We keep hearing from people who lost a hand and part of the forearm. They want a powered arm that they can set with their other hand, without a phone or a clinic. Please design a left below-elbow prosthetic arm with a keypad on it. The wearer picks one of seven grips on the keys, then opens and closes the hand with the stump's own muscles. We'd build about 60 a year, each fitted to its wearer. It should look like a machine, not fake skin, and glow a little in the dark.

Our reference wearer's stump ends 110 mm below the elbow. It is 75 mm across near the elbow and 58 mm near the end. Elbow to middle fingertip has to match the other arm: 435 mm, give or take 10. Upper arms go up to 300 mm round, and the elbow must still bend from straight to 90 degrees. The whole arm weighs 1,000 g at most. Hooked fingers carry an 8 kg bag, now and then with the forearm level. The hand takes 80 N along the arm and 50 N sideways. It turns from palm up to palm down and, once set, holds 2.4 N m of twist. I want 8 N of pinch, and open to closed within 1.5 s.

One charge should last a day of about 500 grips. Charging is with the arm off, from our 12 V medical adapter with its 3.5 x 1.35 mm plug. A grip must hold if the power dies, yet 30 N on a fingertip must free a trapped hand without tools or power. Expect sweat and a light shower, not washing up. Padding comes off for washing, and we do repairs ourselves with hand tools.

---

**1. What a level 8 kg bag does to the arm**

The bag puts 20 N on each of four fingers, 17 mm beyond the knuckle. With the forearm level, its 80 N acts 102 mm from the wrist seam, which gives 8.2 N m there. At the socket's screws, 312 mm away, it gives 25 N m. These moments size the structure; the 80 N pull and 50 N side load are milder. Holding, pinching and letting go size the drives.

**2. Motors in the palm, only wires through the wrist**

A cable pulled by the elbow would be light, but it ties every grip to the arm's posture and cannot select seven grips. Motors in the forearm would send five tendons through a wrist that turns half a turn, and the stump already fills the rear of the forearm. So the drives sit in the palm, and ten wires pass through a 16 mm bore.

Four drives serve five digits. Three lie side by side and the thumb's lies across them, nearer the back of the hand. Four abreast would need 4 x 15 mm plus five 1.6 mm walls, or 68 mm, and the palm narrows to 62 mm inside near the wrist. Ring and little finger therefore share one drive through an aluminium balance bar, which lets them close by different amounts.

**3. Holding without current, letting go without power**

An N20 gearmotor stalls at 56 N mm. The bag alone asks 20 N x 17 mm = 340 N mm of a finger's knuckle, so the motor cannot sit on the joint. It turns an M4 screw through 18 and 20 teeth.

- Pull: 30.2 N mm at the 0.91 A limit x 20/18 x 2π/0.7 mm x an assumed efficiency of 0.323 = 97 N.
- Speed: 1,000 rpm x 18/20 x 0.7 mm = 10.5 mm/s, so the 12.5 mm stroke takes 1.2 s unloaded.
- Holding: the thread's 3.6° lead locks itself, so no brake is needed.

A locking screw would also trap the wearer. Each bronze nut therefore draws its tendon through a spring-steel yoke with two barbs, which should cam off at about 180 N. The hooked bag needs 20 N x 17 mm / 9.5 mm = 36 N per tendon at 65° of bend, so 72 N on the shared yoke. The next full opening stroke snaps the nut back in. Grips that open only part of the way cannot do that, so after a slip the wearer holds the grip's key down: every digit opens fully, then takes its place again.

**4. Five digits that pull shut and spring open**

| Joint | Needed | Available |
|---|---|---|
| Index, middle knuckle | 340 N mm, bag | 97 N x 4.3 mm lever when straight = 417 N mm; 770 N mm at the 7.9 mm mean lever |
| Ring, little knuckle | 340 N mm, bag | half of that to close; the screw holds the bag |
| Thumb base | 8 N pinch | 97 N x 11.3 mm mean lever = 1,100 N mm |
| Wrist | 2.4 N m | one tooth bearing 170 N |
| Elbow | free | the wearer's own |

The tendons are 0.7 mm polyethylene with an eye at each end, so no knot or clamp can slip. A crossed steel link bends each outer joint with its knuckle, which saves a second tendon. Torsion springs open the digits.

The thumb stands on a fixed knuckle facing index and middle finger. A swinging base would need another drive, or one more setting by hand. The price is that these two fingers meet the open thumb at about 65° of their 90°. Their free travel is therefore counted to 60° only; the last few degrees belong to the grip, which the motor's current limit ends.

**5. A wrist set by the other hand**

A wrist motor would add mass and a fifth power channel for a move that the free hand makes at once. A printed rotor turns in an acetal bush instead. A sprung aluminium slider locks it every 22.5°, and stops just past both ends protect the cable.

The 26 mm journal with its 16 mm bore sees 8,200 N mm / 1,480 mm³ = 5.5 MPa nominal, before the notch effect at its root. The hand fits as a bayonet. With the palm up, the bag pulls the palm side open, so the two lugs sit there: 8,200 N mm over 39 mm is about 105 N each. Three radial M3 screws on the back lock the turn, and take the pull when the palm is down.

**6. Getting 25 N m into the stump's cup**

Three screwed lugs alone have only 39 mm of height between them, which would mean some 640 N of pull on screws in nylon. Two horns on the cup's end therefore plug into eyes in the shell, 68 mm ahead, and carry about 370 N sideways. One eye is round. The other is a slot pointing at it, so printing scatter cannot jam the cup. The cup has no vents, which keeps sweat off the boards.

**7. An elbow that stays the wearer's**

The cuff's two arms turn on 8 mm steel sleeves keyed into the shell's ears, with PTFE washers between. The range is -5 to 105°; at 107° the cuff would meet the keypad's crest. A lace dial closes the cuff through shut tunnels, so the band bears the lace's pull. On the strap the lace hooks round a nylon stay. A needle does not pass its 2 mm, so two rows of nine 1.5 mm holes take the stitches, 5 mm clear of the lace.

**8. Keys, glow and battery**

Seven 18 mm keys at 22 mm pitch sit on a raised crest of the forearm. Two small boards with blue LEDs shine through frosted slots, and the rear cover is painted dark inside so that they do not shine through it.

The cup and the keypad board fill most of the shell, so the 7.4 V, 1,200 mAh pack lies in an outside pod behind a two-screw lid. Soft foam leaves it room to swell.

**9. Wiring that survives half a turn**

The wrist cable is tied to a horn on the rotor and to the forearm, with slack between. Four of its wires share the hand's 3.6 A, and four more return it. The power board holds the converter off while charging. The boards are varnished, all but their sockets and switches, and the pod has a drain.

**Making, at 60 a year**

- *Sintered PA12:* shells, palm, links, frames, rotor and cup. It follows each wearer's scan and needs no tools for so many shapes. It asks for edges of about 0.8 mm or more and ways out for powder, hence the ports in the lace tunnels. Bearing and pin holes are reamed.
- *Laser-cut:* spring-steel yokes and coupling links, aluminium lock and lock wheel, acrylic diffusers, rubber thumb pads.
- *Turned:* lead screws (then hobbed), tendon rollers, wrist bush, elbow sleeves.
- *Others:* silicone tips moulded, keycaps resin-printed, bronze nuts milled, balance bar sawn and milled, springs coiled, boards soldered and varnished, liner, padding and straps cut from fabric and foam.
- *Bought:* gearmotors, pinions, thrust bearings, battery, muscle sensors, switches, button, lace dial, pins, screws and inserts.

**Assembly and service**

1. Build the digits and the four drives on the bench.
2. Hitch the tendons to the yokes and the balance bar. Fix the digits to the palm, fit finger drives, carrier, thumb drive and hand board, then press each anchor pin through its tendon's other eye.
3. Build the wrist and screw it to the forearm.
4. Fit diffusers and lights, then the finished keypad, through the rear hatch.
5. Add charging socket, pod, button and cup.
6. Plug in the hand, turn it 20° home and screw it.
7. Fit the back cover, battery, lid and rear cover, then cuff and liner.

Hand, battery and boards come out again with hand tools.

**Check against the brief**

- Elbow to fingertip: met, 433 mm.
- Stump: met for a rounded stump end; the cup reaches 113 mm below the elbow and is 75.6 mm across at its mouth and 59 mm at 7 mm from the stump's end, so it has little room to spare.
- Upper arm: met in girth; 264 mm inside as closed, with 78 mm of overlap to open. A round 300 mm arm is pressed from 95 to 84 mm wide, so comfort is to be tested.
- Elbow: met, -5 to 105° for the 0 to 90° asked.
- Wrist turn: met, 180° between the end slots.
- Mass: estimated at 906 g; to be weighed.
- 8 kg bag, 80 N, 50 N and 2.4 N m: to be tested. The shared yoke is the tightest place: with the fingers nearly straight the tendon's lever falls to 4.3 mm, and the bag pulls on the yoke with 160 N, close to its 180 N. A jolt could then drop the bag, so the carrying grip's key hooks the fingers by 45° before they take the load, and opening in that grip stops there: 2 x 340 N mm / 8.3 mm = 82 N.
- Pinch: about 9 N estimated; to be tested, since the screw's efficiency is assumed. On a thumb already in place, index and middle finger together would press with 2 x 8 N = 16 N and load its yoke with 97 N x 16/9 = 172 N, close to its 180 N. So the controller stops these two motors at 0.6 A there, which leaves about 2 x 5 N = 10 N of pinch and 108 N on the yoke.
- Closing: 1.2 s for a full stroke without load; to be tested with the springs, and in grips where the thumb must be placed first. Two full strokes in turn would take 2.4 s, so the key places the thumb while the hand is open, and later openings leave it there.
- Release: 8 N at a half-closed fingertip x 180/97 = 15 N. On a closed finger, 180 N x 10.1 mm of lever / 83 mm of tip travel per radian = 22 N; to be tested, as barb friction shifts it.
- A day's charge: 500 grips x 2 moves x 1.2 s x 12 W (four motors at 0.5 A and 6 V) = 14 kJ of the pack's 32 kJ. Lights left on all day could use up the rest; to be tested. At 0.36 W the slots take 21 kJ in 16 hours, the button's ring takes 5 kJ at 0.09 W, and only 18 kJ is left. So the controllers dim the slots to a tenth, and a switch on the hand board cuts the encoders' supply between moves, when the locked screws keep their place; the boards' own draw and the converter's losses, for which 11 kJ then remain, have to be measured.
- Sweat and a shower: not met yet. The fingers and wrist have no seals, and the forearm's windows are open. Water can so reach the bare sockets and switches: before release the windows need panes, the keys a membrane, and the wrist and the hand board a seal, none of which is in the model yet.
- Washable padding: met; liner and cuff padding sit on hook and loop.
- Muscle control: to be tested on the wearer, with two sensors in the cup's wall.
- Grip without power: to be tested; the 3.6° thread should lock.
- Grip keys, glow and charging plug: met, with seven keys, two lit slots and a 3.5 x 1.35 mm socket.
- Machine look: met, with faceted white shells, bare joints and no skin.
- Repairs: met for hand, battery and boards. A motor comes out of its frame only once its pinion's bond is broken, so complete drives are stocked as spares and changed whole.

Another weak spot is the thin carrier wall behind the thumb's screw, which opening thrust can bend by about 0.35 mm before a buttress in the palm backs it. Its fatigue over a life of openings has to be worked out; if it falls short, a shim must close that gap.

design.py (build123d, millimetres) builds the pieces and their assembly, and ends with product, the parts list, where each made piece names the folder of its shop programs. Its other words: bodies: what moves as one, the first standing still; joins: how the copies of a body hold; joints: a tree, each at 0 in the pose drawn; stops: copies that meet at the end of a range; loops: pins that close a linkage; couples: gears, screws, belts and cables; springs: their two ends; cables: drawn only; order: each copy with the way it comes from, and how far; show: about six seconds of the product at work; stands: false if it is held, hung or bolted down; slings: cloth or cord fast to two bodies; bends: pressed aside as the other moves; yearly: how many are made in a year; spec: the ratings, loads, sizes and flows of such a product; drives: what moves each axis; tools: tool points with their payload; harnesses: wires and cables with their ends, holds and runs, cut to length. Part 1 of 4:

FILE: design.py
"""Left below-elbow prosthesis: tendon hand, locking wrist, faceted forearm with keypad and battery pod, laced cuff.

The arm's frame: X runs from the hand's seam toward the elbow, the palm faces -Y, the little finger lies toward +Z.
"""
import functools
import math

from build123d import *


AXIS_Z = 77  # above the pod's lowest corner
FIT = 0.15  # a side, between sintered pieces that are pushed together
RUN = 0.3  # a side, between sintered pieces that move
PRESS = 0.05  # by which a hole in nylon is reamed under its pin
LEAD_IN = 0.4
LAND = 0.8  # the thinnest wall or edge in sintered nylon
SMALL_PILOT, SMALL_CLEAR, SMALL_HEAD = 1.7, 2.4, 4.6  # ST 2.2 and M2 screws
LARGE_PILOT, LARGE_CLEAR, LARGE_HEAD = 2.3, 3.4, 6.2  # ST 2.9 and M3 screws
COARSE_CLEAR = 3.6  # ISO 273 coarse, for M3 screws that stand far apart
M2_INSERT, M3_INSERT, INSERT_L = 3, 4, 4

# Digits. A link's frame: origin on its inner pivot, X toward the tip, Y toward the gripping side.
KNUCKLE_Y = -1.5
FINGERS = {"index": (-85, -41, -4.5), "middle": (-87, -20.5, -3.5), "ring": (-84, 3, 3), "little": (-83, 24, 5)}  # knuckle x, z, fan
THUMB_AT, THUMB_FAN = (-54, -29, -27.5), -3
ROLL = {"index": 5, "middle": 1.5, "ring": 0, "little": 0, "thumb": -2}  # the pivots lean, so that index and middle finger both close on the thumb's tip
LINK_L = {"index": 29, "middle": 34, "ring": 29, "little": 25, "thumb": 34}
SWING = {"index": 90, "middle": 90, "ring": 90, "little": 90, "thumb": 63}
REACH = {**SWING, "index": 60, "middle": 60}  # free travel: these two meet the open thumb at about 65
POSE = {"index": 0, "middle": 0, "ring": 0, "little": 0, "thumb": 34}  # from the open stop
LINK_W, LINK_H = 16, 13
FORK_GAP, TONGUE_W, TONGUE_R = 11, 10.4, 5.8
STOP_X, HEEL_X, BRIDGE_X, BRIDGE_END, BRIDGE_Y, NECK_Y = 6.2, 5, 5.3, 6.5, 4.6, 4.9
SHANK_L, SHANK_Y, ROOT_X = 13, 4, 7  # the knuckle's shank in the palm
KNUCKLE_SCREW, THUMB_SCREW = (-10.2, -9.5, 2.2), (-15, -3.2, -2.2)  # under their heads
PIVOT_D, PIVOT_PLAY, EYE_PLAY = 2.5, 0.1, 0.05  # play in nylon, and in metal
PIN_D, ROLLER_PIN_L, ANCHOR_PIN_L = 2, 6, 10  # the tendons' pins
LONG_KNURL, SHORT_KNURL, KNURL_TEETH = 2.5, 1.4, 10
CRANK_R, CRANK_ANGLE, CRANK_PIN_D, CRANK_PIN_L, CRANK_LOBE = 4.5, 45, 3, 6, 6  # the crossed four-bar; a full grip presses its pins' seats with 12 MPa at most
PIVOT_FREE, PIVOT_TIGHT, PIN_TIGHT, CRANK_TIGHT = PIVOT_D + PIVOT_PLAY, PIVOT_D - PRESS, PIN_D - PRESS, CRANK_PIN_D - PRESS
PIN_FREE, COUPLER_HOLE, BAR_TIGHT = PIN_D + EYE_PLAY, CRANK_PIN_D + EYE_PLAY, PIN_D - 0.02
COUPLER_T, COUPLER_W, COUPLER_EYE, COUPLER_Z, COUPLER_SLOT = 1, 2, 5, 2.2, 1.3  # midway between two like cheeks
COUPLER_RAMP = (5, 0.9)  # length and depth of the groove by which its eye comes in
COIL_WIRE, COIL_R, COIL_TURNS, COIL_PITCH, COIL_Z = 0.6, 4.5, 5, 0.65, -4.85  # 8.7 N mm a radian: two hold a finger open with 28 N mm, 3.4 times its weight; 1180 MPa when it is closed
COIL_LEGS, COIL_HUB, COIL_SEAT, COIL_PRELOAD, THUMB_PRELOAD = (8.5, 6), 7.6, -1.2, 75, 95
TENDON_D, TENDON_GROOVE, TENDON_GROOVE_Y, THUMB_GROOVE_Z = 0.7, 1.4, 3.6, 0.9
ROLLER_AT, ROLLER_D, ROLLER_TREAD, ROLLER_W, ROLLER_GROOVE, ROLLER_EAR = (-10.5, 7.5), 6, 4.8, 2.2, (0.8, 1.4), 2.5
ANCHOR, THUMB_ANCHOR, ANCHOR_BLOCK, ANCHOR_PIN_Z = (13, 3.7), (19, 3.7), 6, -4.2  # the tendon's eye lies round a cross pin, which is seated on both sides of it
EYE_D, ANCHOR_SPARE, DRIFT_D = 3.8, 0.6, 1  # room for the eye and beyond the pin, and the hole through which the pin is driven out
BOSS_X, BOSS_D, BOSS_TOP, BOSS_HOLE = 11, 4.6, 7.4, 1.6  # where the tendon's groove ends
SIDE_HOLE, SIDE_HOLE_D = (7, 0, 2), 1
COLLAR_X = 7
OUTER = {"finger": (12.5, 10), "little": (11, 10), "thumb": (32, -15)}  # where the tip begins, and its bend
TIPS = {"finger": (37.5, 16, 14), "little": (33.5, 14.5, 13), "thumb": (27, 15, 13)}  # length, width, depth
BARBS, BARB_L, BARB_H, BARB_BACK, TIP_SQUEEZE = (5, 12), 4, 1, 0.2, 0.25  # the tip is stretched over them
TIP_FORM = [(0, 0.89, 0.97), (0.2, 0.92, 0.94), (0.45, 1, 0.97), (0.65, 0.98, 0.89), (0.82, 0.83, 0.72), (0.93, 0.59, 0.5), (0.985, 0.3, 0.26), (1, 0.12, 0.1)]  # shares of these
PEG_ROOT, PEG_END, PEG_SHORT = (5.5, 7, 3), (8, 8, 2), 7  # the tip's core: less than its depth, less than its width, corner
RIBS, RIB_PITCH, RIB_GROOVE = 8, 2.3, 0.9
THUMB_PAD, THUMB_PAD_Y, INNER_PAD_X, OUTER_PAD_X = (8, 9, 1.5), 5.7, 24.5, (-17, -6)  # on the thumb's gripping side

# Palm. Rows: x, y0, y1, z0, z1, fullness, height of the thumb's mound.
PALM = [(-82, -7, 6, -50.5, 28, 4.2, 0), (-78, -12.5, 10.5, -50.5, 30.5, 4.2, 0), (-73, -16, 14.5, -49.5, 32, 4.2, 0), (-65, -17.5, 18, -47.5, 33.5, 3.7, 2),
        (-57, -18, 19.5, -46, 35, 3.3, 10), (-45, -19, 20, -44, 36.5, 3.1, 23), (-36, -20.5, 21, -42.5, 36.5, 2.9, 17), (-25, -22.5, 22, -39.5, 35.5, 2.6, 10),
        (-13, -25, 24, -34, 32.5, 2.25, 3.5), (-0.3, -27, 27, -27, 27, 2, 0)]
MOUND_Z, MOUND_W = -26, 22
THUMB_POCKET = (7.2, 8.6, 4.5)  # back, half width, corner
HOOD_FLARE = [(10, 9.2, 10.6, 6.5), (2, 11.5, 11, 7.5), (-6, 18, 12, 10), (-13, 28, 12.8, 12), (-21, 32, 12.8, 12)]  # height, then the same: it blends into the mound
HOOD = [(-21, -8), (-8, 0), (3, 0), (10, -5.5), (10, -35), (-21, -35)]  # the lip round the back of the thumb's root, seen along its pivot
THUMB_SLOT, THUMB_SLOT_Z = [(-27, 7.1), (-4, 5.1), (-4, 17.4), (-27, 11)], (0, 2.1)  # in which its tendon swings
PALM_WALL, SPLIT_Y, COVER_X = 2.4, 2, (-69, -9)
PALM_ROOM, KNUCKLE_BACKING = (-69, -8, -23, 40, -55, 45), (-70, -67.5, -20, 4.5, 16, 28.5)  # x, x, y, y, z, z
PAD = [(-75, 26), (-67, 33), (-47, 38.5), (-27, 35), (-15, 28.5), (-10, 19), (-10, 8), (-16, -2), (-28, -8), (-42, -14), (-49, -22), (-52, -33), (-56, -41), (-63, -45), (-71, -43.5), (-73.5, -36)]
PAD_PROUD, PAD_SUNK, PAD_Y = 0.6, 0.9, -7
# Where the pad wraps round the palm's flanks it ends on ledges, so that neither runs out to a feather edge. Each: its course in x, y, and its span in z
PAD_LEDGES = [([(-29, -6), (-23, -9.8), (-18, -12.4), (-13, -16)], (24, 40)), ([(-73, -12), (-70, -11), (-67, -6.5)], (27, 40)),
              ([(-69, -12.8), (-63, -11.3), (-59.5, -12.3), (-56, -15.2)], (-50, -40))]
FLAP, FLAP_PROUD = [(-42, 15), (-37, 4.5), (-19, 3.5), (-14, -7), (-6, -7), (-6, 15)], 1.5  # x, y: the rim that wraps under the thumb
CHEEK_TRIM = [(-ROOT_X, -6), (0, -2.5), (0, -10), (-ROOT_X, -10)]  # taken off the back of the cheek beside the index knuckle, where it would run out thin
RIM_HOLE, RIM_HOLE_D = (-8.7, 7, -4.8), 1.6  # before the pad, beside the rollers of index and middle finger
COVER_SCREWS, COVER_POST_Y = [(-44, 31), (-24, 28.5), (-12.7, -26.5), (-62, -39)], 5  # x, z; the last post stands on the carrier

# Actuators: a gearmotor turns a lead screw beside it, whose nut draws a yoke. The origin is at the back of the frame, X along the screw, the motor at -Y.
MOTOR_STALL, MOTOR_AMPS, MOTOR_IDLE, MOTOR_RPM = 56, 1.6, 0.1, 1000  # N20 high power, 6 V, 30:1: N mm and A at stall, A and rpm without load
MOTOR_W, MOTOR_H, GEARBOX_L, CAN_L, MOTOR_L = 12, 10, 9, 15, 30
MOTOR_SHAFT, MOTOR_FLAT, MOTOR_SHAFT_L, MOTOR_BOSS, MOTOR_SCREWS = 3, 2.5, 10, (4, 0.8), (-4.5, 4.5)
BOND_GAP = 0.03  # by which the shaft is under the pinion's D bore
ENCODER_AT, ENCODER_EDGE, ENCODER_PADS, ENCODER_CAP = (25, 26), 6.2, 5.6, 8
CHOP_VOLTS, SHUNT_OHMS = 0.2, 0.22  # the bridges limit each motor to 0.91 A; it would stall at 1.4 A on them
MODULE, PINION_TEETH, GEAR_TEETH, BACKLASH, PRESSURE_ANGLE = 0.5, 18, 20, 0.06, 20
PINION_X, GEAR_X, SCREW_PIP, SCREW_COLLAR = (0.3, 3.3), (0.4, 2.6), 3, 6.5
SCREW_D, SCREW_LEAD, SCREW_THREAD, SCREW_PLAY, EFFICIENCY = 4, 0.7, (11.5, 30), 0.1, 0.95 * 0.34  # of the gears and the M4 screw, whose 3.6 degrees lock themselves
THRUST_D, THRUST_X, FRAME_WALL_X, MOTOR_WALL = 9, (3, 7), 9.5, 1.7
FRAME_L, FRAME_W, FRAME_H, GEAR_CASE_W, GEAR_CASE_WALL = 32, 15, 8, 14, 0.9
NUT, NUT_H = [(0, 2.8), (0.5, 3.5), (2, 3.5), (5, 2.8)], 5.8  # x, half width: a steep flank that draws the yoke, and a long one that snaps back into it
YOKE_T, YOKE_BARB, YOKE_TIP, YOKE_EAR, YOKE_GAP, YOKE_W, YOKE_ROOT = 2, 0.6, -1.4, (6.9, 5.7), 4.5, 8.7, 21  # the ear: x, half width
YOKE_EYE, LONG_YOKE_EYE, YOKE_NOSE, STROKE = 23.4, 28, 5, 12.5  # from the yoke's ears on the cradle to its tips on the guide's floor
PULL_PER_TORQUE = 2 * math.pi * GEAR_TEETH / PINION_TEETH * EFFICIENCY / SCREW_LEAD
PULL_PEAK = round(PULL_PER_TORQUE * MOTOR_STALL * (CHOP_VOLTS / SHUNT_OHMS - MOTOR_IDLE) / (MOTOR_AMPS - MOTOR_IDLE))  # 97 N: a full grip, which the screw then holds without current
PULL_RATED, PULL_SPEED = round(PULL_PER_TORQUE * MOTOR_STALL / 4), MOTOR_RPM / 60 * PINION_TEETH / GEAR_TEETH * SCREW_LEAD  # 45 N at a quarter of stall; 10.5 mm/s without load
ROD_Y, ACTUATORS = -7.5, {"index": (-19, -24.3, -16.5), "middle": (-10.9, -7.7, -10.5), "ring": (-9.8, 11.5, 0)}  # x, z, fan
THUMB_ACTUATOR, SHEAVE_Z, CRADLE_WALL, CRADLE_GAP, SHOULDER_T = (-62, 5.5, 26), -28.4, 1.6, 3.2, 2.4
BAR_SPAN, BAR_W, BAR_T, BAR_HOLE, BAR_SLOT, BAR_SWING = 20.5, 5, 6, 2, (7.6, 2.2, 1), 14.5  # the slot: length, width, corner
CARRIER = [(-31, 25.5), (-31, -33), (-47, -40.5), (-52, -34), (-58, -42.5), (-66, -42.5), (-68.6, -34), (-68.6, -1), (-67.3, 1), (-67.3, 27.8), (-49, 27.8), (-47, 25.5)]
CARRIER_T, CARRIER_SCREWS, CARRIER_LEDGE = 1.5, [(-38, 22.2), (-38, -0.6), (-62, -9.7), (-62, -23)], (-70, -63, -28, -23.5)  # x, x, z, z
BUTTRESS, BUTTRESS_Z = (PALM_ROOM[0], -57, -1, 7), max(z for _, z in CARRIER) + FIT  # x, x, y, y, and its face, which the carrier passes on its way in
HAND_BOARD, HAND_BOARD_AT, HAND_BOARD_HOLES, HAND_BOARD_REST = (46, 28, 1), (-23.5, 9, 1.5), [(-0.8, -2), (20.3, 3.5)], (-20, 12)
HAND_SOCKETS, WRIST_SOCKET = [(x, -10.7) for x in (-17.3, -7.3, 12.7, 2.7)], (-1.5, 7)  # on the board

# Wrist
RING_X, RING_R = (0.3, 19), (27, 30)
SPIGOT_D, SPIGOT_L, JOURNAL_D, WRIST_BORE = 44, 8, 26, 16
HAND_SCREWS, HAND_SCREW_X = (-70, 0, 70), -4.5  # angles from +Y
BAYONETS, BAYONET_HALF, BAYONET_TURN, BAYONET_R, BAYONET_X = (140, 220), 9, 20, (21, 24), -4.5  # two lugs hold the hand's palm side, and the screws lock their turn
HAND_SCREW_BOSS = 8.8  # it leaves 1 of wall round the sunk heads in the palm's flanks
BUSH_D, BUSH_L, BUSH_FLANGE, BUSH_FLANGE_T, BUSH_PLAY = 30, 13.2, 35, 1.5, 0.2  # it ends before the journal's fillet
WHEEL_X, WHEEL_R, WHEEL_ROOT, WHEEL_TEETH, WHEEL_T, WHEEL_SCREW_R = 14.7, 15, 13.2, 16, 4, 10.5
WHEEL_SCREWS, DOG_R, DOG_W = (0, 120, 240), 10.5, 6
WRIST_RANGE, LUG_R, LUG_HALF, LUG_L = (-182, 2), (19, 22), 10, 3.5  # palm up at 0, thumb up at -90, palm down at -180; the stops lie just past the last slots
FUNNEL, JOURNAL_FILLET = [(17, -SPIGOT_L), (14.5, -5), (WRIST_BORE / 2, -1.5)], 1.5  # radius, x: the cable's way leaves 4.4 of wall at the journal's root
LOCK_TRAVEL, LOCK_R, LOCK_STEM, LOCK_TOP, LOCK_SHOULDER = 2.5, 18.2, 9, 32.5, 22
LOCK_TAIL, LOCK_TAIL_W, LOCK_SEAT, LOCK_PLAY = 24, 11, 19, 0.15  # the tail never leaves its guide
LOCK_TOOTH, LOCK_TAPER, LOCK_SPARE = 3, 10, 0.4  # at the wheel's rim; it seats on its flanks, which lock themselves
HORN_END, HORN_TIE = 36, 31  # the rotor's horn, to which the cable is tied
LOCK_SPRING, LOCK_COILS = (0.45, 4, 7.5, 10), 6  # wire, outside, fitted and free length
RING_SCREW_R, RING_SCREWS = 23.5, (60, 120, 240, 300)

# Forearm: the corners of its facets.
WALL = 3
BULKHEAD_T, COLLAR_END, COLLAR_R = 3.5, 32, 31.5
HULL = [(21, -26, 10), (21, -11, 26), (21, 11, 26), (21, 26, 11), (21, 26, -11), (21, 11, -26), (21, -11, -26), (21, -26, -11),
        (70, -31, 18), (70, -12, 41), (70, 15, 41), (70, 38, 18), (70, 38, -18), (88, 16, -45), (88, -16, -43), (70, -34, -20),
        (190, -26, 44), (190, 18, 48), (190, 46, 20), (190, 46, -20), (205, 19, -51), (205, -21, -51), (186, -46, -22),
        (214, -21, 47.5), (217, -47, -6), (232, -26, 38.5), (229, -35, -44), (230, 46, 20), (230, 46, -20),
        (246, -17, 53), (246, 17, 53), (246, 17, -53), (246, -17, -53),
        (260, -17, 53), (260, 17, 53), (260, 17, -53), (260, -17, -53), (260, -35, -44), (260, -47, -6), (260, 46, 20), (260, 46, -20)]
DECK = [(-47, 32), (52, 32), (53, -35), (47, -38.5), (14, -38.5), (-47, -32)]  # the flat round the keys, in the keypad's frame
NOSE = [(33, -33, -1), (22, -28.5, -7), (31, -21, 26), (22, -13, 26.5), (66, -27, 37), (66, -8, 30), (60, -22, -27)]  # corners of the crest that carries it
TAIL = [(230, -31, 37.5), (193, -52, -7.5), (213, -22, 48.5), (196, -22, 40), (176, -30, -25), (193, -30, -7)]
DECK_BEVEL, CREST_BEVEL = 4, 1.5  # behind the keys, and along the crest's other edges
NOTCH = (20, 35, 30.2, 34, 34, 156)  # x, x, radii, arc, angle: the ramp into the light slot at the wrist
TAIL_ROOM, TAIL_ROOM_X = [(-33, 21.5), (-30, 38), (-25, 42), (-21, 42), (-21, 21.5)], (190, 212)  # y, z: opens the crest's tail, for powder to run out
FRONT_EDGE = [(235, 60), (235, 48), (231.5, 39), (217, -6), (229, -44), (235, -50), (235, -60)]  # x, z: the opening for the elbow's crease
BACK_EDGE = [(245, 60), (245, 50), (232, 38), (222, 18), (222, -18), (232, -38), (245, -50), (245, -60)]
FLANK_TILT = 22  # windows are cut square to the lower front flank; x, and height on that flank
WINDOWS = [[(77, -10), (138, -8), (138, -11.5), (119, -25), (114, -26), (92, -22)], [(172, -12), (181, -1), (187, -7.5), (198, -24), (190, -23), (184, -16), (171, -17)],
           [(209, 3.5), (210.5, 5), (217, -9), (220.5, -20.5), (219.5, -22.5), (213.5, -10)], [(50, -2.5), (66, 2), (67, -1), (60, -4)]]
WINDOW_RELIEF = [(77.6, -10.5), (138, -8.5), (138, -6), (77.6, -6)]  # behind the deck, the wire window goes right through the crest's floor
WINDOW_ENDS = [[(77.6, -43), (82.1, -31.7), (83, -29.5), (85, -29.5), (85, -43)], [(135, -44), (138.6, -44), (137.5, -36.3), (135, -36.3)]]  # x, y: there its ends are blunted
GILL = [(204, -38.5), (209, -35.5), (219, -36), (231, -39), (218, -37.6), (209, -37.2)]
SCOOPS, SCOOP_DEPTH = [[(90.5, -5), (95.5, -5.5), (103, 1), (103, 7), (90.5, 1)], [(205, 9), (214, 2.5), (225.5, -1.5), (218.5, 7.5)]], 1.2  # x, y: blind gills on either side of the pod
RAIL = [(206, 12, -50), (226, 15, -55), (246, 16, -57.5), (246, 20, -50), (222, 20, -50)]  # x, half width, z: the ramp that shields the lower elbow pivot
LIGHT_SLOTS = [[(3.7, -4), (48, -4), (44, -8), (3, -26.3)], [(4, -8), (24.5, -5.5), (45, -2.3), (45, -3.6), (24.5, -8.5), (6, -10.5)]]  # on their facets
LIGHT_BAR, LIGHT_BAR_SUNK = [(4.6, -2), (8, -2), (9.7, -27), (6, -27)], 0.8  # across the slot at the wrist
LIGHT_BOARD, LIGHT_HOLES, DIFFUSER_T, DIFFUSER_SEAT = (26, 13, 1), [(-9.5, -3.3), (9.5, -3.3)], 1.5, 2.3
LIGHT_AT = [(29, -16, 23), (19, -10, 7)]  # x, y, turn
LIGHT_DEPTHS = (9.5, 7.5)
LIGHT_RIDGES, RIDGE_BREAK = [(38, -15.6, 22.2), (36.6, -25.5, -6)], 1.2  # two sharp ridges inside, beside the light at the wrist, are blunted
TIE_AT, TIE_H = (96, -4), 5  # a bridge for the wrist cable's tie
HATCH_X, HATCH_Y, HATCH_SCREWS = (52, 200), 21, [(64, 23), (64, -23), (184, 39), (184, -39)]
HATCH_END_GAP, HATCH_SIDE_GAP = 0.4, 0.2  # the cover's room at each end, and at the lips that locate its long edges

# Charging socket, for a 3.5 x 1.35 barrel plug
JACK_X = 104
JACK_PIN = 1.3  # centre pin
JACK_MOUTH = 3.9  # opening for the plug
JACK_FLANGE = 10.2  # flange diameter
JACK_FLANGE_H = 1.5  # flange height
JACK_NECK = 8  # major diameter of the neck's thread
JACK_FLATS = 7.3  # across the neck's two flats
JACK_LEN = 12  # neck length behind the panel's front
JACK_DEEP = 9  # depth that the plug enters
JACK_PANEL = 2
JACK_NUT = 10  # nut, across flats
JACK_NUT_H = 2  # nut height
JACK_TAGS = [[0, 0], [0, -2.6], [0, 2.6]]  # solder tags, as [x, y]: centre pin, sleeve, switch
JACK_TAG = [1.6, 0.3, 5]  # tag: width, thickness, length
LAMP_X, LAMP_D, LAMP_H, LAMP_FLANGE, LAMP_LEG_L = 116, 3, 5.2, (3.8, 1), 4  # the charge lamp beside it: red charging, green full, flashing on a fault
LAMP_LEGS = [(-1.3, 0), (0, 0), (1.3, 0)]

# Keypad, in its own frame: Z stands out of the deck.
KEYPAD = Pos(123, -47.2, 3.8) * Rot(0, 0, -7) * Rot(80, 0, 0) * Rot(0, 0, 2.5)
KEY_W, KEY_R, KEY_PITCH, KEY_TOP, KEY_FLANGE, KEY_DISH, KEY_TRAVEL = 18, 2.5, 22, 3.2, 20, 0.7, 0.25
KEY_PLAY = 0.4  # over the flange, so that no key rests pressed
KEYS = [(k * KEY_PITCH, KEY_PITCH / 2) for k in (-1, 0, 1)] + [(k * KEY_PITCH, -KEY_PITCH / 2) for k in (-1.5, -0.5, 0.5, 1.5)]
PLATE, PLATE_PROUD, PLATE_BACK = [(-34, 22), (34, 22), (45, 1), (45, -22), (-45, -22), (-45, 1)], 0.6, 2
KEYPAD_SCREW_Y, KEYPAD_SINK = 25.2, 1.4
KEYPAD_SCREWS = [(x, y) for x in (-22, 22) for y in (-KEYPAD_SCREW_Y, KEYPAD_SCREW_Y)]
KEY_BOARD, KEY_BOARD_DEPTH, SWITCH_H = (82, 56.4, 1.6), 8, 5
KEY_BOARD_HOLES, KEY_RAIL, KEY_PILOT = [(x, y) for x in (-14, 14) for y in (-KEYPAD_SCREW_Y, KEYPAD_SCREW_Y)], (50, 6), (4, 1.5)  # plate, keys and board are screwed together on the bench
TAB, TAB_T, TAB_STEP, BUTTON_AT = [(12, -37), (47.5, -37), (42.5, -62), (30, -67.5), (17, -63.5)], 3, 1, (29, -52)
BUTTON_BARREL, BUTTON_HEAD, BUTTON_D, BUTTON_DEPTH, BUTTON_TAB_L, BUTTON_TRAVEL = 19, 22, 14.5, 30, 7, 2.5
BUTTON_TABS = [(-4.75, 0), (4.75, 0), (0, 4.75), (0, 0)]  # the contact's two, then the lamp's

# Pod
POD = dict(a=(102, -19, -46), b=(115, -21.5, -69), c=(113, -2, -70), d=(186, -18, -75), e=(189, 14, -77), f=(202, -19, -45), g=(171, -41, -60), h=(134, -39, -59),
           i=(127, -39, -41), j=(184, -42, -34), k=(120, 20, -63), l=(110, 0, -34), m=(150, 0, -22), n=(192, 0, -28), o=(109, 20, -44))  # corners
POD_FACETS = ("ghi", "hib", "ghd", "gjd", "bde", "abc", "aco", "def", "cek", "ail", "ijm", "jfn")
POD_WALL, POD_BACK, POD_LID_X = 2, 20, (113.5, 191)
POD_BREAK, POD_CORNER = 1.1, 2  # taken off the back's sharp edge against the forearm, and off its two points beside the lid
POD_SCREWS, POD_SCREW_TILT, POD_GRIP, POD_POST = [(113, 4), (196, 4), (131, -23), (183, -25)], 38, 4, 7  # x, y
POD_OPENING = [(118.5, -16), (146, -16), (146, -27), (169, -27), (169, -16), (191.5, -16), (191.5, 14), (118.5, 14)]  # x, y
POD_SILL, POD_SILL_Y = [(147, -39.2), (168, -42.5), (168, -50), (147, -50)], -26  # x, z: taken off that opening's sharp front edge
BATTERY, BATTERY_AT, SHELF_T, PULL_TAB = (52.5, 34.5, 12.5), (156, 0.2, -62.5), 1.4, (5, 14, 5.5)  # with its wrap; the tab: from, to, length
BATTERY_ROOM = (1, 0.5, 1.4)  # at each end, at each side, and for a tenth of swelling
FOAM, FOAM_GAP, POD_RIBS, FLOOR_HOLE = (38, 26, 4), 3, (-19, 0, 19), 8  # soft foam on a flat floor, 15.5 under the shelf
POWER_BOARD, POWER_BOARD_AT, POWER_BOARD_HOLES = (70, 27, 1.6), (155, -1, -46.5), [(-28.5, -10.5), (30.5, -10.5), (30.5, 10.5)]
BATTERY_SOCKET, SOCKET_PEGS, SOCKET_PEG_D = (-27.5, -5.1), [(0, 7.18), (-5, 7.18)], 1.7  # Molex Nano-Fit 105313, under the board and facing the lid
LID_SCREWS_AT, DRAIN_AT, DRAIN_D = [(117, -56), (186, -57)], (180.2, 13, -73), 2.5

# Socket and liner
SOCKET_X, SOCKET_Y, SOCKET_R, SOCKET_DOME, SOCKET_WALL = (146, 228), 1.5, (33, 41.3), 22, 3.5  # a shut cup, the widest that the shell takes; each is sintered to its wearer's scan
SOCKET_TRIM = [(200, -45), (204, -37), (214, -28), (229, -13), (229, -45)]  # x, y: cut away for the biceps
SOCKET_BRIM_X, SOCKET_BRIM_R = 204.8, 36  # the arc that takes the sharp inner edge off that cut
SOCKET_LUG_X, SOCKET_LUG_R, SOCKET_LUG_T, SOCKET_LUGS, SOCKET_INSERT_L = 210, 45.3, 10, (74, 236, 288), 6
SOCKET_LUG, SOCKET_LEDGE = [(35, -16), (48.2, -2.8), (48.2, 2.8), (35, 16)], (10, 14, 41.5)  # the ledge: length, width, inner radius
SOCKET_PAD_X, SOCKET_PAD_T, SOCKET_PAD_ARC = (194, 224), 1.5, 64  # round each lug the wall gets back what the liner's recess takes
# Two horns on the cup's end plug into eyes in the shell, 70 before the lugs: the arm's bending is carried across that span, not by pull on the screws
SOCKET_HORNS, SOCKET_HORN_X, SOCKET_HORN_R, SOCKET_HORN_D, SOCKET_PEG, SOCKET_EYE = (80, 228), (146, 166), 35, 11, (9, 7), 15
SOCKET_SLOT = 1  # by which one eye is longer than wide
SENSOR, SENSOR_X, SENSOR_ANGLES, SENSOR_PROUD = (27, 18, 9.5), 178, (98, 262), 2  # the stump presses it back by this much
SENSOR_LIP, SENSOR_WEB, SENSOR_RIM = (2.5, 4), (2, 0.8), 1  # its silicone frame: the lip that it grips, its web and its rim
LINER = [(-71, SOCKET_Y, 35.5, 0), (-53, SOCKET_Y, 37.4, 0), (-35, SOCKET_Y, 39.3, 0), (-18, 1, 41.2, 0.2), (0, 0, 42.5, 0.5), (24, 0, 42.2, 0.85), (42, 0, 42, 1), (92, 0, 42, 1)]  # from the elbow, y, radius, share of its bend
LINER_X, LINER_T = (199, 338), 1.5
SEAM_Z, SEAM_SLANT, SEAM_W, SEAM_DEPTH = -7, 10, 1, 0.4  # along the liner's front; its height at the elbow
COIN_D, COIN_T, COIN_SUNK, LINER_COIN_X, LINER_COIN_ANGLES, PAD_COINS = 13, 1, 0.7, 208, (0, 122, 262), [(54, 101), (54, 259), (98, 135), (98, 225)]  # hook and loop: liner and pad come off to be washed

# Elbow and cuff. The cuff's frame: origin on the elbow's axis, X up the arm.
ELBOW_X, ELBOW_POSE, ELBOW_RANGE = 263, 12, (-5, 105)  # from the forearm's axis; at 107 the cuff's band would meet the crest
EAR_R, EAR_Z, ARM_Z = 17.5, (48, 53), (53.7, 58.5)
WASHER_D, WASHER_T, WASHER_SEAT = 18, 1, 52.6
EAR_ROOT = [(245, 48), (216, 48), (216, 49.5), (245, 53)]  # x, z
EAR_STEP = [(238, -17), (ELBOW_X, -19.2), (ELBOW_X, -15), (238, -15)]  # x, y: the shell's edge runs on along the ear and ends in a step
SLEEVE_D, SLEEVE_PLAY, SLEEVE_L, SLEEVE_HEAD, SLEEVE_HEAD_T, SLEEVE_FLATS = 8, 0.05, 9.1, 11, 1.5, 9
CAP_WASHER = (12, 4.3, 1)  # ISO 7093 M4
ELBOW_LUG_R, ELBOW_LUG_TOP, ELBOW_LUG_HALF, ELBOW_LUG_ANGLE = (9.5, 15.5), 56.2, 18, 90 - ELBOW_POSE
CUFF_R, CUFF_WALL, CUFF_EDGE, CUFF_X, CRANK_X = 50, 4, 1.2, (67, 107), (25, 36)
CUFF_PAD_X, CUFF_FOAM_X, CUFF_PAD_T, CUFF_COVER_T = (42, 119), (66, 114), 4, 1
CUFF_PAD_EDGE, CUFF_PAD_ROLL = 6.5, 48  # radius and angle of its rolled edges; its corners are square
STRAP_X, STRAP_T, STRAP_ARC = (58, 121), 2, 140  # strap and tongue overlap, and open for arms of up to 330 round
STAY_X, STAY_ARC, STAY_T, CLEAT_ANGLE, CLEAT_HEAD, CLEAT_T = (68, 98), 96, 2, 34, 12.5, 1.2
STITCH_D, STITCH_X, STITCH_ANGLES = 1.5, (71, 95), range(-40, 41, 10)  # the needle's way through the stay, clear of lace and cleats
DIAL_X, DIAL_D, DIAL_H, DIAL_BOSS, DIAL_FLUTES = 87.5, 20.5, 6, 3, 36
LACE_X, LACE_ANGLE, LACE_D = 77.5, 39, 0.8
TUNNEL_R, TUNNEL_W, TUNNEL_END, TUNNEL_PORTS, PORT_ARC = (47.1, 48.8), 2, 115, (25, 55, 80), 4  # angles from the dial; powder leaves by the ports

ARM = Pos(0, 0, AXIS_Z)
CUFF = Pos(ELBOW_X, 0, 0) * Rot(0, 0, -ELBOW_POSE)
SOCKET = Pos(0, SOCKET_Y, 0)
FLANK = Plane.XZ.rotated((FLANK_TILT, 0, 0))
UP, DOWN = (Align.CENTER, Align.CENTER, Align.MIN), (Align.CENTER, Align.CENTER, Align.MAX)
X, Y, Z = Vector(1, 0, 0), Vector(0, 1, 0), Vector(0, 0, 1)


def aim(point, way):
    """A frame at a point, with its Z along a way."""
    return Location(Plane(Vector(point), z_dir=Vector(way)))


def spot(frame, *point):
    return (frame * Pos(*point)).position


def radial(x, radius, angle):
    """A frame that looks out from the X axis, at an angle from +Y toward +Z."""
    return Rot(angle, 0, 0) * Pos(x, radius, 0) * Rot(-90, 0, 0)


def level(y):
    """The sketch plane (x, z) at y. Its normal is -Y."""
    return Plane.XZ.offset(-y)


def outline(points, radius=0, grow=0):
    with BuildSketch(mode=Mode.PRIVATE) as shape:
        with BuildLine():
            Polyline(*points, close=True)
        make_face()
        if shape.faces()[0].normal_at().Z < 0:
            add(-shape.faces()[0], mode=Mode.REPLACE)
        if radius:
            fillet(shape.vertices(), radius)
        if grow:
            offset(amount=grow)
    return shape.sketch_local


def prism(plane, points, start, end, radius=0, grow=0):
    """An outline on a plane, extruded between two heights along the plane's normal."""
    return Solid.extrude(plane.offset(start) * outline(points, radius, grow).faces()[0], plane.z_dir * (end - start))


def block(x0, x1, y0, y1, z0, z1):
    return Solid.make_box(x1 - x0, y1 - y0, z1 - z0, Plane((x0, y0, z0)))


def post(frame, diameter, start, end):
    """A cylinder along a frame's Z."""
    return frame * Solid.make_cylinder(diameter / 2, end - start, Plane.XY.offset(start))


def even(rows, count):
    """Rows at even steps, on curves that pass through the given ones and never overshoot them."""
    steps = [math.hypot(b[0] - a[0], max(abs(v - u) for u, v in zip(a[1:], b[1:]))) for a, b in zip(rows, rows[1:])]
    rates = [[(v - u) / h for u, v in zip(a, b)] for a, b, h in zip(rows, rows[1:], steps)]
    slopes = [rates[0], *([2 * p * q / (p + q) if p * q > 0 else 0 for p, q in zip(a, b)] for a, b in zip(rates, rates[1:])), rates[-1]]
    out = []
    for i in range(count):
        s, k = i * sum(steps) / (count - 1), 0
        while k < len(steps) - 1 and s > steps[k]:
            s, k = s - steps[k], k + 1
        t, h = s / steps[k], steps[k]
        out.append([(1 + 2 * t) * (1 - t) ** 2 * a + t * (1 - t) ** 2 * h * p + t * t * (3 - 2 * t) * b + t * t * (t - 1) * h * q
                    for a, b, p, q in zip(rows[k], rows[k + 1], slopes[k], slopes[k + 1])])
    return out


def section(count, x, y0, y1, z0, z1, fullness, mound=0):
    """A full oval across X. A mound swells its -Y side."""
    points = []
    for k in range(count):
        c, s = math.cos(2 * math.pi * k / count), math.sin(2 * math.pi * k / count)
        r = (abs(c) ** fullness + abs(s) ** fullness) ** (-1 / fullness)
        z = (z0 + z1 + (z1 - z0) * r * s) / 2
        swell = mound * math.exp(-abs((z - MOUND_Z) / (MOUND_W - mound / 3)) ** 2.6) * min(r * c, 0) ** 2
        points.append(Vector(x, (y0 + y1 + (y1 - y0) * r * c) / 2 - swell, z))
    return Wire([Edge.make_spline(points, periodic=True, parameters=list(range(count + 1)))])


def body(rows, grow=0, count=14, points=24):
    """A smooth solid along X through rows (x, y0, y1, z0, z1, fullness), grown or shrunk all round."""
    rows = [(r[0], r[1] - grow, r[2] + grow, r[3] - grow, r[4] + grow, *r[5:]) for r in even(rows, count)]
    return Solid.make_loft([section(points, *r) for r in rows])


def faceted(corners):
    with BuildPart(mode=Mode.PRIVATE) as hull:
        ConvexPolyhedron(corners)
    return hull.solids()[0]


def inset(solid, wall):
    """The room inside a faceted solid."""
    for plane in [Plane(face).offset(-wall) for face in solid.faces()]:
        solid = solid.split(plane, keep=Keep.BOTTOM)
    return solid


def bevel(solid, corners, width):
    """A faceted solid with a flat of this width along the edges from corner to corner."""
    faces = solid.faces()
    for start, end in zip(corners, corners[1:]):
        middle = (Vector(start) + Vector(end)) / 2
        a, b = (face.normal_at() for face in faces.sort_by_distance(middle)[:2])
        solid = solid.split(Plane(middle, z_dir=a + b).offset(-width / 2 * math.tan(math.radians(a.get_angle(b) / 2))), keep=Keep.BOTTOM)
    return solid


# ---------------------------------------------------------------- digits

CRANK = Vector(CRANK_R, 0).rotate(Axis.Z, CRANK_ANGLE)  # on the outer link; the knuckle's lies opposite, at -Y
COIL_RISE, COIL_FLOOR = COIL_TURNS * COIL_PITCH, -COIL_R - COIL_WIRE / 2
WRAP_R, ROLLER_SLOT = (ROLLER_TREAD + TENDON_D) / 2, ROLLER_W + RUN
ROLLER = Pos(*ROLLER_AT)  # in a finger's knuckle
SHEAVE = aim((THUMB_ACTUATOR[0], THUMB_ACTUATOR[1] - WRAP_R, SHEAVE_Z), -X)  # the thumb's roller, in the carrier
KIND = {"index": "finger", "middle": "finger", "ring": "finger", "little": "little", "thumb": "thumb"}


def coupler_length(length):
    return math.hypot(length, 2 * CRANK.Y)


def root(digit):
    if digit == "thumb":
        return Pos(THUMB_AT) * Rot(ROLL[digit], THUMB_FAN, 0) * Rot(0, 0, -90) * Rot(180, 0, 0)
    x, z, fan = FINGERS[digit]
    return Pos(x, KNUCKLE_Y, z) * Rot(0, fan, 0) * Rot(0, 0, 180) * Rot(ROLL[digit], 0, 0)


def anchor(digit):
    """The tendon's eye in the inner link, with Z along its pin."""
    return Pos(THUMB_ANCHOR if digit == "thumb" else ANCHOR)


def tendon_run(digit, angle):
    """The tendon's length from its roller to its eye when the knuckle is bent by this angle."""
    eye = anchor(digit).position.rotate(Axis.Z, angle)
    if digit == "thumb":
        return (spot(root(digit), *eye) - SHEAVE.position + Z * WRAP_R).length
    span = eye - ROLLER.position
    wrap = math.atan2(span.Y, span.X) + math.asin(WRAP_R / span.length)
    return math.sqrt(span.length ** 2 - WRAP_R ** 2) + wrap * WRAP_R


def tendon_travel(digit, angle):
    """The tendon that a knuckle takes up as it bends by this angle; at its mean arm."""
    return (tendon_run(digit, 0) - tendon_run(digit, SWING[digit])) * angle / SWING[digit]


def inner(digit):
    return root(digit) * Rot(0, 0, POSE[digit])


def outer_turn(digit, angle):
    """How far the outer link has turned from the palm when the knuckle is bent by this angle."""
    span = Vector(LINK_L[digit], 0).rotate(Axis.Z, angle) - Vector(CRANK.X, -CRANK.Y)
    opening = math.acos((coupler_length(LINK_L[digit]) ** 2 - span.length ** 2 - CRANK_R ** 2) / (2 * span.length * CRANK_R))
    return math.degrees(math.atan2(span.Y, span.X) + opening) - CRANK_ANGLE


def bent(digit):
    return POSE[digit], round(outer_turn(digit, POSE[digit]) - POSE[digit], 3)


def four_bar(digit):
    """Where the outer link and the coupling link stand."""
    fixed, pivot, turn = Vector(CRANK.X, -CRANK.Y), Vector(LINK_L[digit], 0).rotate(Axis.Z, POSE[digit]), outer_turn(digit, POSE[digit])
    rod = pivot - fixed + CRANK.rotate(Axis.Z, turn)
    return root(digit) * Pos(pivot) * Rot(0, 0, turn), root(digit) * Pos(fixed.X, fixed.Y, COUPLER_Z - COUPLER_T / 2) * Rot(0, 0, math.degrees(math.atan2(rod.Y, rod.X)))


def outer(digit):
    return four_bar(digit)[0]


def tip_seat(kind):
    start, bend = OUTER[kind]
    return Pos(COLLAR_X, 0, 0) * Rot(0, 0, bend) * Pos(start - COLLAR_X, 0, 0)


def pad_seat(x):
    return Location(Plane((x, THUMB_PAD_Y, 0), x_dir=X, z_dir=Y))


def pad_recess(x):
    return block(x - THUMB_PAD[0] / 2 - RUN, x + THUMB_PAD[0] / 2 + RUN, THUMB_PAD_Y, LINK_H, -LINK_W, LINK_W)


def make_knuckle(thumb=False):
    half, groove = TONGUE_W / 2, THUMB_GROOVE_Z if thumb else 0
    with BuildPart() as knuckle:
        with BuildSketch():
            Circle(TONGUE_R - 0.1)
            add(outline([(-SHANK_L, -TONGUE_R), (STOP_X, -TONGUE_R), (STOP_X, 0), (0, SHANK_Y), (-SHANK_L, SHANK_Y)]))  # shank, and the stop against opening
        extrude(amount=half, both=True)
        if not thumb:
            with BuildSketch(Plane(ROLLER)):  # ears for the tendon's roller
                with Locations((0, -ROLLER_EAR)):
                    SlotCenterToCenter(2 * ROLLER_EAR, 2 * ROLLER_EAR, rotation=90)
            extrude(amount=ROLLER_PIN_L / 2, both=True)
        chamfer(knuckle.faces().sort_by(Axis.X)[0].edges().filter_by(lambda edge: edge.center().Y < 0), LEAD_IN)
        add(block(-COIL_LEGS[1] - 0.5, 8, COIL_FLOOR, 8, -half, COIL_SEAT), mode=Mode.SUBTRACT)  # the spring's seat
        add(post(Pos(), COIL_HUB, -half, COIL_SEAT))
        add(block(0, 8, -8, 8, COUPLER_Z - COUPLER_SLOT / 2, COUPLER_Z + COUPLER_SLOT / 2), mode=Mode.SUBTRACT)
        add(block(-TONGUE_R, TONGUE_R, TENDON_GROOVE_Y, 8, max(groove - TENDON_GROOVE / 2, COIL_SEAT + LAND), groove + TENDON_GROOVE / 2), mode=Mode.SUBTRACT)
        Hole(PIVOT_FREE / 2)
        add(post(Pos(CRANK.X, -CRANK.Y), CRANK_TIGHT, -half, half), mode=Mode.SUBTRACT)
        if thumb:
            add(post(aim(THUMB_SCREW, X), SMALL_PILOT, 0, 7.2), mode=Mode.SUBTRACT)
        else:
            add(block(-SHANK_L, -ROOT_X, SHANK_Y, LINK_H, -ROLLER_SLOT / 2, ROLLER_SLOT / 2), mode=Mode.SUBTRACT)
            add([post(ROLLER, PIN_TIGHT, -half, half), post(aim(KNUCKLE_SCREW, Y), SMALL_PILOT, 0, SHANK_Y - KNUCKLE_SCREW[1])], mode=Mode.SUBTRACT)
    return knuckle.part


def make_thumb_knuckle():
    return make_knuckle(thumb=True)


def make_inner_link(digit="index"):
    length, w, h, gap = LINK_L[digit], LINK_W / 2, LINK_H / 2, FORK_GAP / 2
    end = [(-5.8, 1.4, w - 1.6), (-4.7, 3.6, w - 0.7), (-2.5, 5.4, w - 0.1), (0, 6.2, w + 0.15), (4, h, w + 0.1)]  # x, half height, half width
    stations = [*end, (length / 2, h, w - 0.35), *((length - x, a, b) for x, a, b in reversed(end))]
    with BuildPart() as link:
        add(body([(x, -a, a, -b, b, 3.4) for x, a, b in stations], count=22))
        with BuildSketch():  # a fork at each end
            with Locations((0, 0), (length, 0)):
                Circle(TONGUE_R + RUN)
            add(outline([(-8, -8), (STOP_X, -8), (STOP_X, 0), (BRIDGE_X, 0), (BRIDGE_X, 8), (-8, 8)]))
            add(outline([(length + 8, -8), (length - BRIDGE_X, -8), (length - BRIDGE_X, 0), (length - BRIDGE_END, 0), (length - BRIDGE_END, 8), (length + 8, 8)]))
        extrude(amount=gap, both=True, mode=Mode.SUBTRACT)
        with BuildSketch(Plane.YZ):  # the springs' legs lie on the floor
            add(outline([(COIL_FLOOR, -gap), (BRIDGE_Y - 1, -gap), (BRIDGE_Y, 1 - gap), (BRIDGE_Y, gap - 1), (BRIDGE_Y - 1, gap), (COIL_FLOOR, gap)]))
        extrude(amount=length, mode=Mode.SUBTRACT)
        eye = anchor(digit)
        x, y, _ = eye.position
        # a cross wall seats the anchor pin, and a step before it meets the knuckle's stop; the coupling link runs through both
        add([block(x - ANCHOR_BLOCK / 2, x + ANCHOR_BLOCK / 2, COIL_FLOOR, BRIDGE_Y, -gap, gap), block(STOP_X, x, COIL_FLOOR, -2, COIL_SEAT + RUN, gap)])
        passage = [(STOP_X, COIL_FLOOR - COUPLER_RAMP[1]), (STOP_X + COUPLER_RAMP[0], COIL_FLOOR), (length, COIL_FLOOR), (length, BRIDGE_Y), (STOP_X, BRIDGE_Y)]
        add(prism(Plane.XY, passage, COUPLER_Z - COUPLER_T / 2 - RUN, COUPLER_Z + COUPLER_T / 2 + RUN), mode=Mode.SUBTRACT)
        with Locations((0, 0), (length, 0)):
            Hole(PIVOT_TIGHT / 2)
        access = Vector(CRANK.X, -CRANK.Y).rotate(Axis.Z, -POSE[digit])
        add(post(Pos(access), CRANK_PIN_D + RUN, 0, w + 1), mode=Mode.SUBTRACT)  # the crank pin's way in
        side = TENDON_D / 2 + FIT
        if digit == "thumb":  # its tendon comes in aslant
            slot = [(0, -side), (x + EYE_D / 2, -side), (x + EYE_D / 2, side), (x, side), (0, THUMB_GROOVE_Z + TENDON_GROOVE / 2)]
            add([prism(level(LINK_H), slot, 0, LINK_H - y + EYE_D / 2), pad_recess(INNER_PAD_X)], mode=Mode.SUBTRACT)
        else:  # the groove is open as far as the boss, so that the tendon rises freely as the knuckle bends
            with Locations(aim((BOSS_X, BOSS_TOP, 0), Y)):
                Cone(BOSS_D / 2 + 0.6, BOSS_D / 2 - 0.4, 1.5, align=DOWN)
                Hole(BOSS_HOLE / 2, BOSS_TOP - BRIDGE_Y)
            groove = [(0, y), (x, y - EYE_D / 2), (x + EYE_D / 4, y + 0.4 * EYE_D), (BOSS_X, BOSS_TOP - RUN), (BOSS_X, LINK_H), (0, LINK_H)]
            add([post(eye, EYE_D, -side, side), prism(Plane.XY, groove, -side, side)], mode=Mode.SUBTRACT)
        if KIND[digit] == "finger":
            add(post(aim(SIDE_HOLE, Y), SIDE_HOLE_D, 0, LINK_H), mode=Mode.SUBTRACT)
        add([post(eye, PIN_TIGHT, ANCHOR_PIN_Z - ANCHOR_SPARE, w), post(eye, DRIFT_D, -w, 0)], mode=Mode.SUBTRACT)
    return link.part


def make_middle_inner_link():
    return make_inner_link("middle")


def make_little_inner_link():
    return make_inner_link("little")


def make_thumb_inner_link():
    return make_inner_link("thumb")


def peg(kind, less=0):
    length, width, depth = TIPS[kind][0] - PEG_SHORT, *TIPS[kind][1:]
    barbs = [station for x in BARBS for station in ((x - BARB_BACK, -less), (x, BARB_H - less), (x + BARB_L, -less))]
    with BuildPart(mode=Mode.PRIVATE) as core:
        for x, grow in [(0, -less), *barbs, (length, -less)]:
            thinner, narrower, corner = (a + (b - a) * x / length for a, b in zip(PEG_ROOT, PEG_END))
            with BuildSketch(Plane.YZ.offset(x)):
                RectangleRounded(depth - thinner + 2 * grow, width - narrower + 2 * grow, corner + grow)
        loft(ruled=True)
        fillet(core.faces().sort_by(Axis.X)[-1].edges(), 1.2)
    return core.part

def make_outer_link(kind="finger"):
    half, reach = TONGUE_W / 2, OUTER[kind][0] - COLLAR_X
    w, h = TIPS[kind][1] * TIP_FORM[0][1] / 2, TIPS[kind][2] * TIP_FORM[0][2] / 2
    swell = 1.6 if kind == "thumb" else 0.3
    rows = [(-reach - 2, -6.2, 6.2, -w - swell / 3, w + swell / 3, 3), (-0.65 * reach, -h - swell / 4, h, -w - swell, w + swell, 2.8), (0, -h, h, -w, w, 2.4)]
    with BuildPart() as link:
        add(tip_seat(kind) * body(rows, count=8))
        split(bisect_by=Plane.YZ.offset(COLLAR_X))
        with BuildSketch():
            Circle(TONGUE_R - 0.1)
            add(outline([(-HEEL_X, -TONGUE_R), (COLLAR_X + 1, -TONGUE_R + 0.01), (COLLAR_X + 1, NECK_Y), (0, NECK_Y), (-HEEL_X, 0)]))
            with Locations(CRANK):
                Circle(CRANK_LOBE / 2)
        extrude(amount=half, both=True)
        add(tip_seat(kind) * peg(kind))
        add(block(-8, COIL_LEGS[1] + 0.5, COIL_FLOOR, 8, -half, COIL_SEAT), mode=Mode.SUBTRACT)  # the spring's seat
        add(post(Pos(), COIL_HUB, -half, COIL_SEAT))
        add(block(-8, BRIDGE_END, 0, 8, COUPLER_Z - COUPLER_SLOT / 2, COUPLER_Z + COUPLER_SLOT / 2), mode=Mode.SUBTRACT)
        add(post(Pos(), PIVOT_FREE, -half, half), mode=Mode.SUBTRACT)
        add(post(Pos(CRANK), CRANK_TIGHT, -half, half), mode=Mode.SUBTRACT)
        if kind == "thumb":
            add([tip_seat(kind) * pad_recess(x) for x in OUTER_PAD_X], mode=Mode.SUBTRACT)
    return link.part


def make_little_outer_link():
    return make_outer_link("little")


def make_thumb_outer_link():
    return make_outer_link("thumb")


def tip_outside(kind):
    length, width, depth = TIPS[kind]
    rows = [(x * length, -b * depth / 2, b * depth / 2, -a * width / 2, a * width / 2, 2.4) for x, a, b in TIP_FORM]
    fine = even(rows, 120)
    with BuildPart(mode=Mode.PRIVATE) as tip:
        add(body(rows, count=18))
        for k in range(RIBS):  # grooves between the pad's ribs
            x = length - 3 - k * RIB_PITCH * length / TIPS["finger"][0]
            row = min(fine, key=lambda r: abs(r[0] - x))
            top, side = row[2], row[4]
            with BuildSketch(Plane.YZ.offset(x)):
                with BuildLine():
                    ThreePointArc((0.62 * top, -side), (top - 0.8, 0), (0.62 * top, side))
                    Polyline((0.62 * top, side), (depth, side), (depth, -side), (0.62 * top, -side))
                make_face()
        extrude(amount=RIB_GROOVE / 2, both=True, mode=Mode.SUBTRACT)
    return tip.part


def make_tip(kind="finger"):
    with BuildPart() as tip:
        add(tip_outside(kind))
        add(peg(kind, TIP_SQUEEZE), mode=Mode.SUBTRACT)
    return tip.part


def make_little_tip():
    return make_tip("little")


def make_thumb_tip():
    return make_tip("thumb")


def make_thumb_pad():
    with BuildPart() as pad:
        with BuildSketch():
            RectangleRounded(THUMB_PAD[0], THUMB_PAD[1], 1.5)
        extrude(amount=THUMB_PAD[2])
    return pad.part


def make_roller():
    half = [(PIN_FREE / 2, ROLLER_W / 2), (ROLLER_D / 2, ROLLER_W / 2), (ROLLER_D / 2, ROLLER_GROOVE[1] / 2), (ROLLER_TREAD / 2, ROLLER_GROOVE[0] / 2)]
    with BuildPart() as roller:
        with BuildSketch(Plane.XZ):
            add(outline(half + [(r, -z) for r, z in reversed(half)]))
        revolve(axis=Axis.Z)
    return roller.part


def make_coupler(digit="index"):
    length = coupler_length(LINK_L[digit])
    spine = [(0, -0.3), (4, -0.7), (length - 4, 0.7), (length, 0.3)]  # cranked to pass both pivots; its eyes run greased on hardened pins
    with BuildPart() as link:
        with BuildSketch():
            add(outline([(x, y - COUPLER_W / 2) for x, y in spine] + [(x, y + COUPLER_W / 2) for x, y in reversed(spine)]))
            with Locations((0, 0), (length, 0)):
                Circle(COUPLER_EYE / 2)
                Circle(COUPLER_HOLE / 2, mode=Mode.SUBTRACT)
        extrude(amount=COUPLER_T)
    return link.part


def make_long_coupler():
    return make_coupler("middle")


def make_short_coupler():
    return make_coupler("little")


def make_return_spring(wound=0):
    with BuildPart() as spring:
        with BuildSketch(Plane.XZ):
            with Locations((COIL_R, COIL_RISE / 2)):
                Rectangle(COIL_WIRE + 0.02, COIL_RISE + COIL_WIRE + 0.02)
        revolve(axis=Axis.Z)
        add(post(aim((0, -COIL_R, 0), X), COIL_WIRE, -COIL_LEGS[0], 0))
        add(post(Rot(0, 0, wound) * aim((0, -COIL_R, COIL_RISE), X), COIL_WIRE, 0, COIL_LEGS[1]))
    return spring.part


def make_thumb_spring():
    return make_return_spring(bent("thumb")[0])


def make_thumb_joint_spring():
    return make_return_spring(bent("thumb")[1])


def spring_seats(digit):
    """At the knuckle and at the middle joint; the long legs lie in the inner link."""
    return [inner(digit) * Pos(0, 0, COIL_Z + COIL_RISE) * Rot(0, 180, 0), inner(digit) * Pos(LINK_L[digit], 0, COIL_Z)]


# ---------------------------------------------------------------- palm

HAND_BOARD_FRAME = Location(Plane(HAND_BOARD_AT, x_dir=Z, z_dir=Y))
CARRIER_Y = ROD_Y + FRAME_H / 2
FLOOR_Y = ROD_Y - FRAME_H / 2
GUIDE_X = FRAME_L - YOKE_EAR[0] + YOKE_TIP - STROKE
CENTRES = MODULE * (PINION_TEETH + GEAR_TEETH) / 2
GEAR_CASE_Y = (-CENTRES - MODULE * (PINION_TEETH / 2 + 1) - RUN - GEAR_CASE_WALL, MODULE * (GEAR_TEETH / 2 + 1) + RUN + GEAR_CASE_WALL)
SCREW = Location(Plane((0, 0, 0), x_dir=Z, z_dir=X))  # in an actuator's frame; Y looks at the motor
GEARMOTOR = Location(Plane((THRUST_X[1], -CENTRES, 0), x_dir=-Z, z_dir=-X))
YOKE = Location(Plane((0, YOKE_T / 2, 0), x_dir=X, z_dir=-Y))  # on its nut
DRIVEN = ("index", "middle", "ring", "thumb")


def actuator(digit):
    if digit == "thumb":
        return Location(Plane(THUMB_ACTUATOR, x_dir=-Z, z_dir=Y))
    x, z, fan = ACTUATORS[digit]
    return Pos(x, ROD_Y, z) * Rot(0, fan, 0) * Rot(0, 0, 180)


def nut(digit):
    """The nut's back face. With the digit open, the yoke's ears lie against the cradle's shoulders."""
    return actuator(digit) * Pos(FRAME_L - YOKE_EAR[0] - tendon_travel(digit, POSE[digit]), 0, 0)


def gear_case(grow, start, end):
    with BuildPart(mode=Mode.PRIVATE) as case:
        with BuildSketch(Plane.YZ.offset(start)):
            with Locations((sum(GEAR_CASE_Y) / 2, 0)):
                RectangleRounded(GEAR_CASE_Y[1] - GEAR_CASE_Y[0] + 2 * grow, GEAR_CASE_W + 2 * grow, MOTOR_W / 2 + grow)
        extrude(amount=end - start)
    return case.solids()[0]


def knuckle_screw(digit):
    return root(digit) * (aim(THUMB_SCREW, -X) if digit == "thumb" else aim(KNUCKLE_SCREW, -Y))


def thumb_pocket(back, half, corner):
    return [(-back, -half), (30, -half), (30, half), (-back, half)], corner


def digit_room():
    """What the digits, their rollers and their tendons take out of the palm and its pad."""
    half = TONGUE_W / 2 + FIT
    (x, y), ears = ROLLER_AT, ROLLER_PIN_L / 2 + FIT
    pocket, corner = thumb_pocket(*THUMB_POCKET)
    room = [root(digit) * block(-SHANK_L, 0, -TONGUE_R - FIT * (digit == "thumb"), SHANK_Y + FIT, -half, half) for digit in LINK_L]
    room += [root("thumb") * prism(Plane.YZ, pocket, -ROOT_X, 30, corner), root("thumb") * prism(Plane.XY, THUMB_SLOT, *THUMB_SLOT_Z)]
    for digit in FINGERS:
        room += [root(digit) * cut for cut in (
            block(-ROOT_X, 10, -20, 20, -LINK_W / 2 - 0.6 if digit == "index" else -13, 13),
            block(-SHANK_L - 5.5, 0, SHANK_Y, y + ROLLER_D / 2 + RUN, -ears, ears),
            block(x, 0, SHANK_Y, 20, -ears, ears))]
    return room


@functools.cache
def palm_skin(grow=0.0):
    return body(PALM, grow, count=30, points=48)


@functools.cache
def palm_shell():
    with BuildPart(mode=Mode.PRIVATE) as shell:
        add(palm_skin())
        add(palm_skin(FLAP_PROUD) & prism(Plane.XY, FLAP, -60, -15))
        add(palm_skin(-PALM_WALL) & block(*PALM_ROOM), mode=Mode.SUBTRACT)
    return shell.part


def bayonet_slot():
    """A lug's way into the palm: along the axis, then round behind a lip."""
    radii, half = (BAYONET_R[0], BAYONET_R[1] + FIT), BAYONET_HALF + math.degrees(FIT / BAYONET_R[0])
    with BuildPart(mode=Mode.PRIVATE) as slot:
        add(Rot(0, 0, -BAYONET_TURN) * sector(radii, -SPIGOT_L, 0, half))
        add(Rot(0, 0, -BAYONET_TURN / 2) * sector(radii, -SPIGOT_L, BAYONET_X + FIT, half + BAYONET_TURN / 2))
    return slot.part
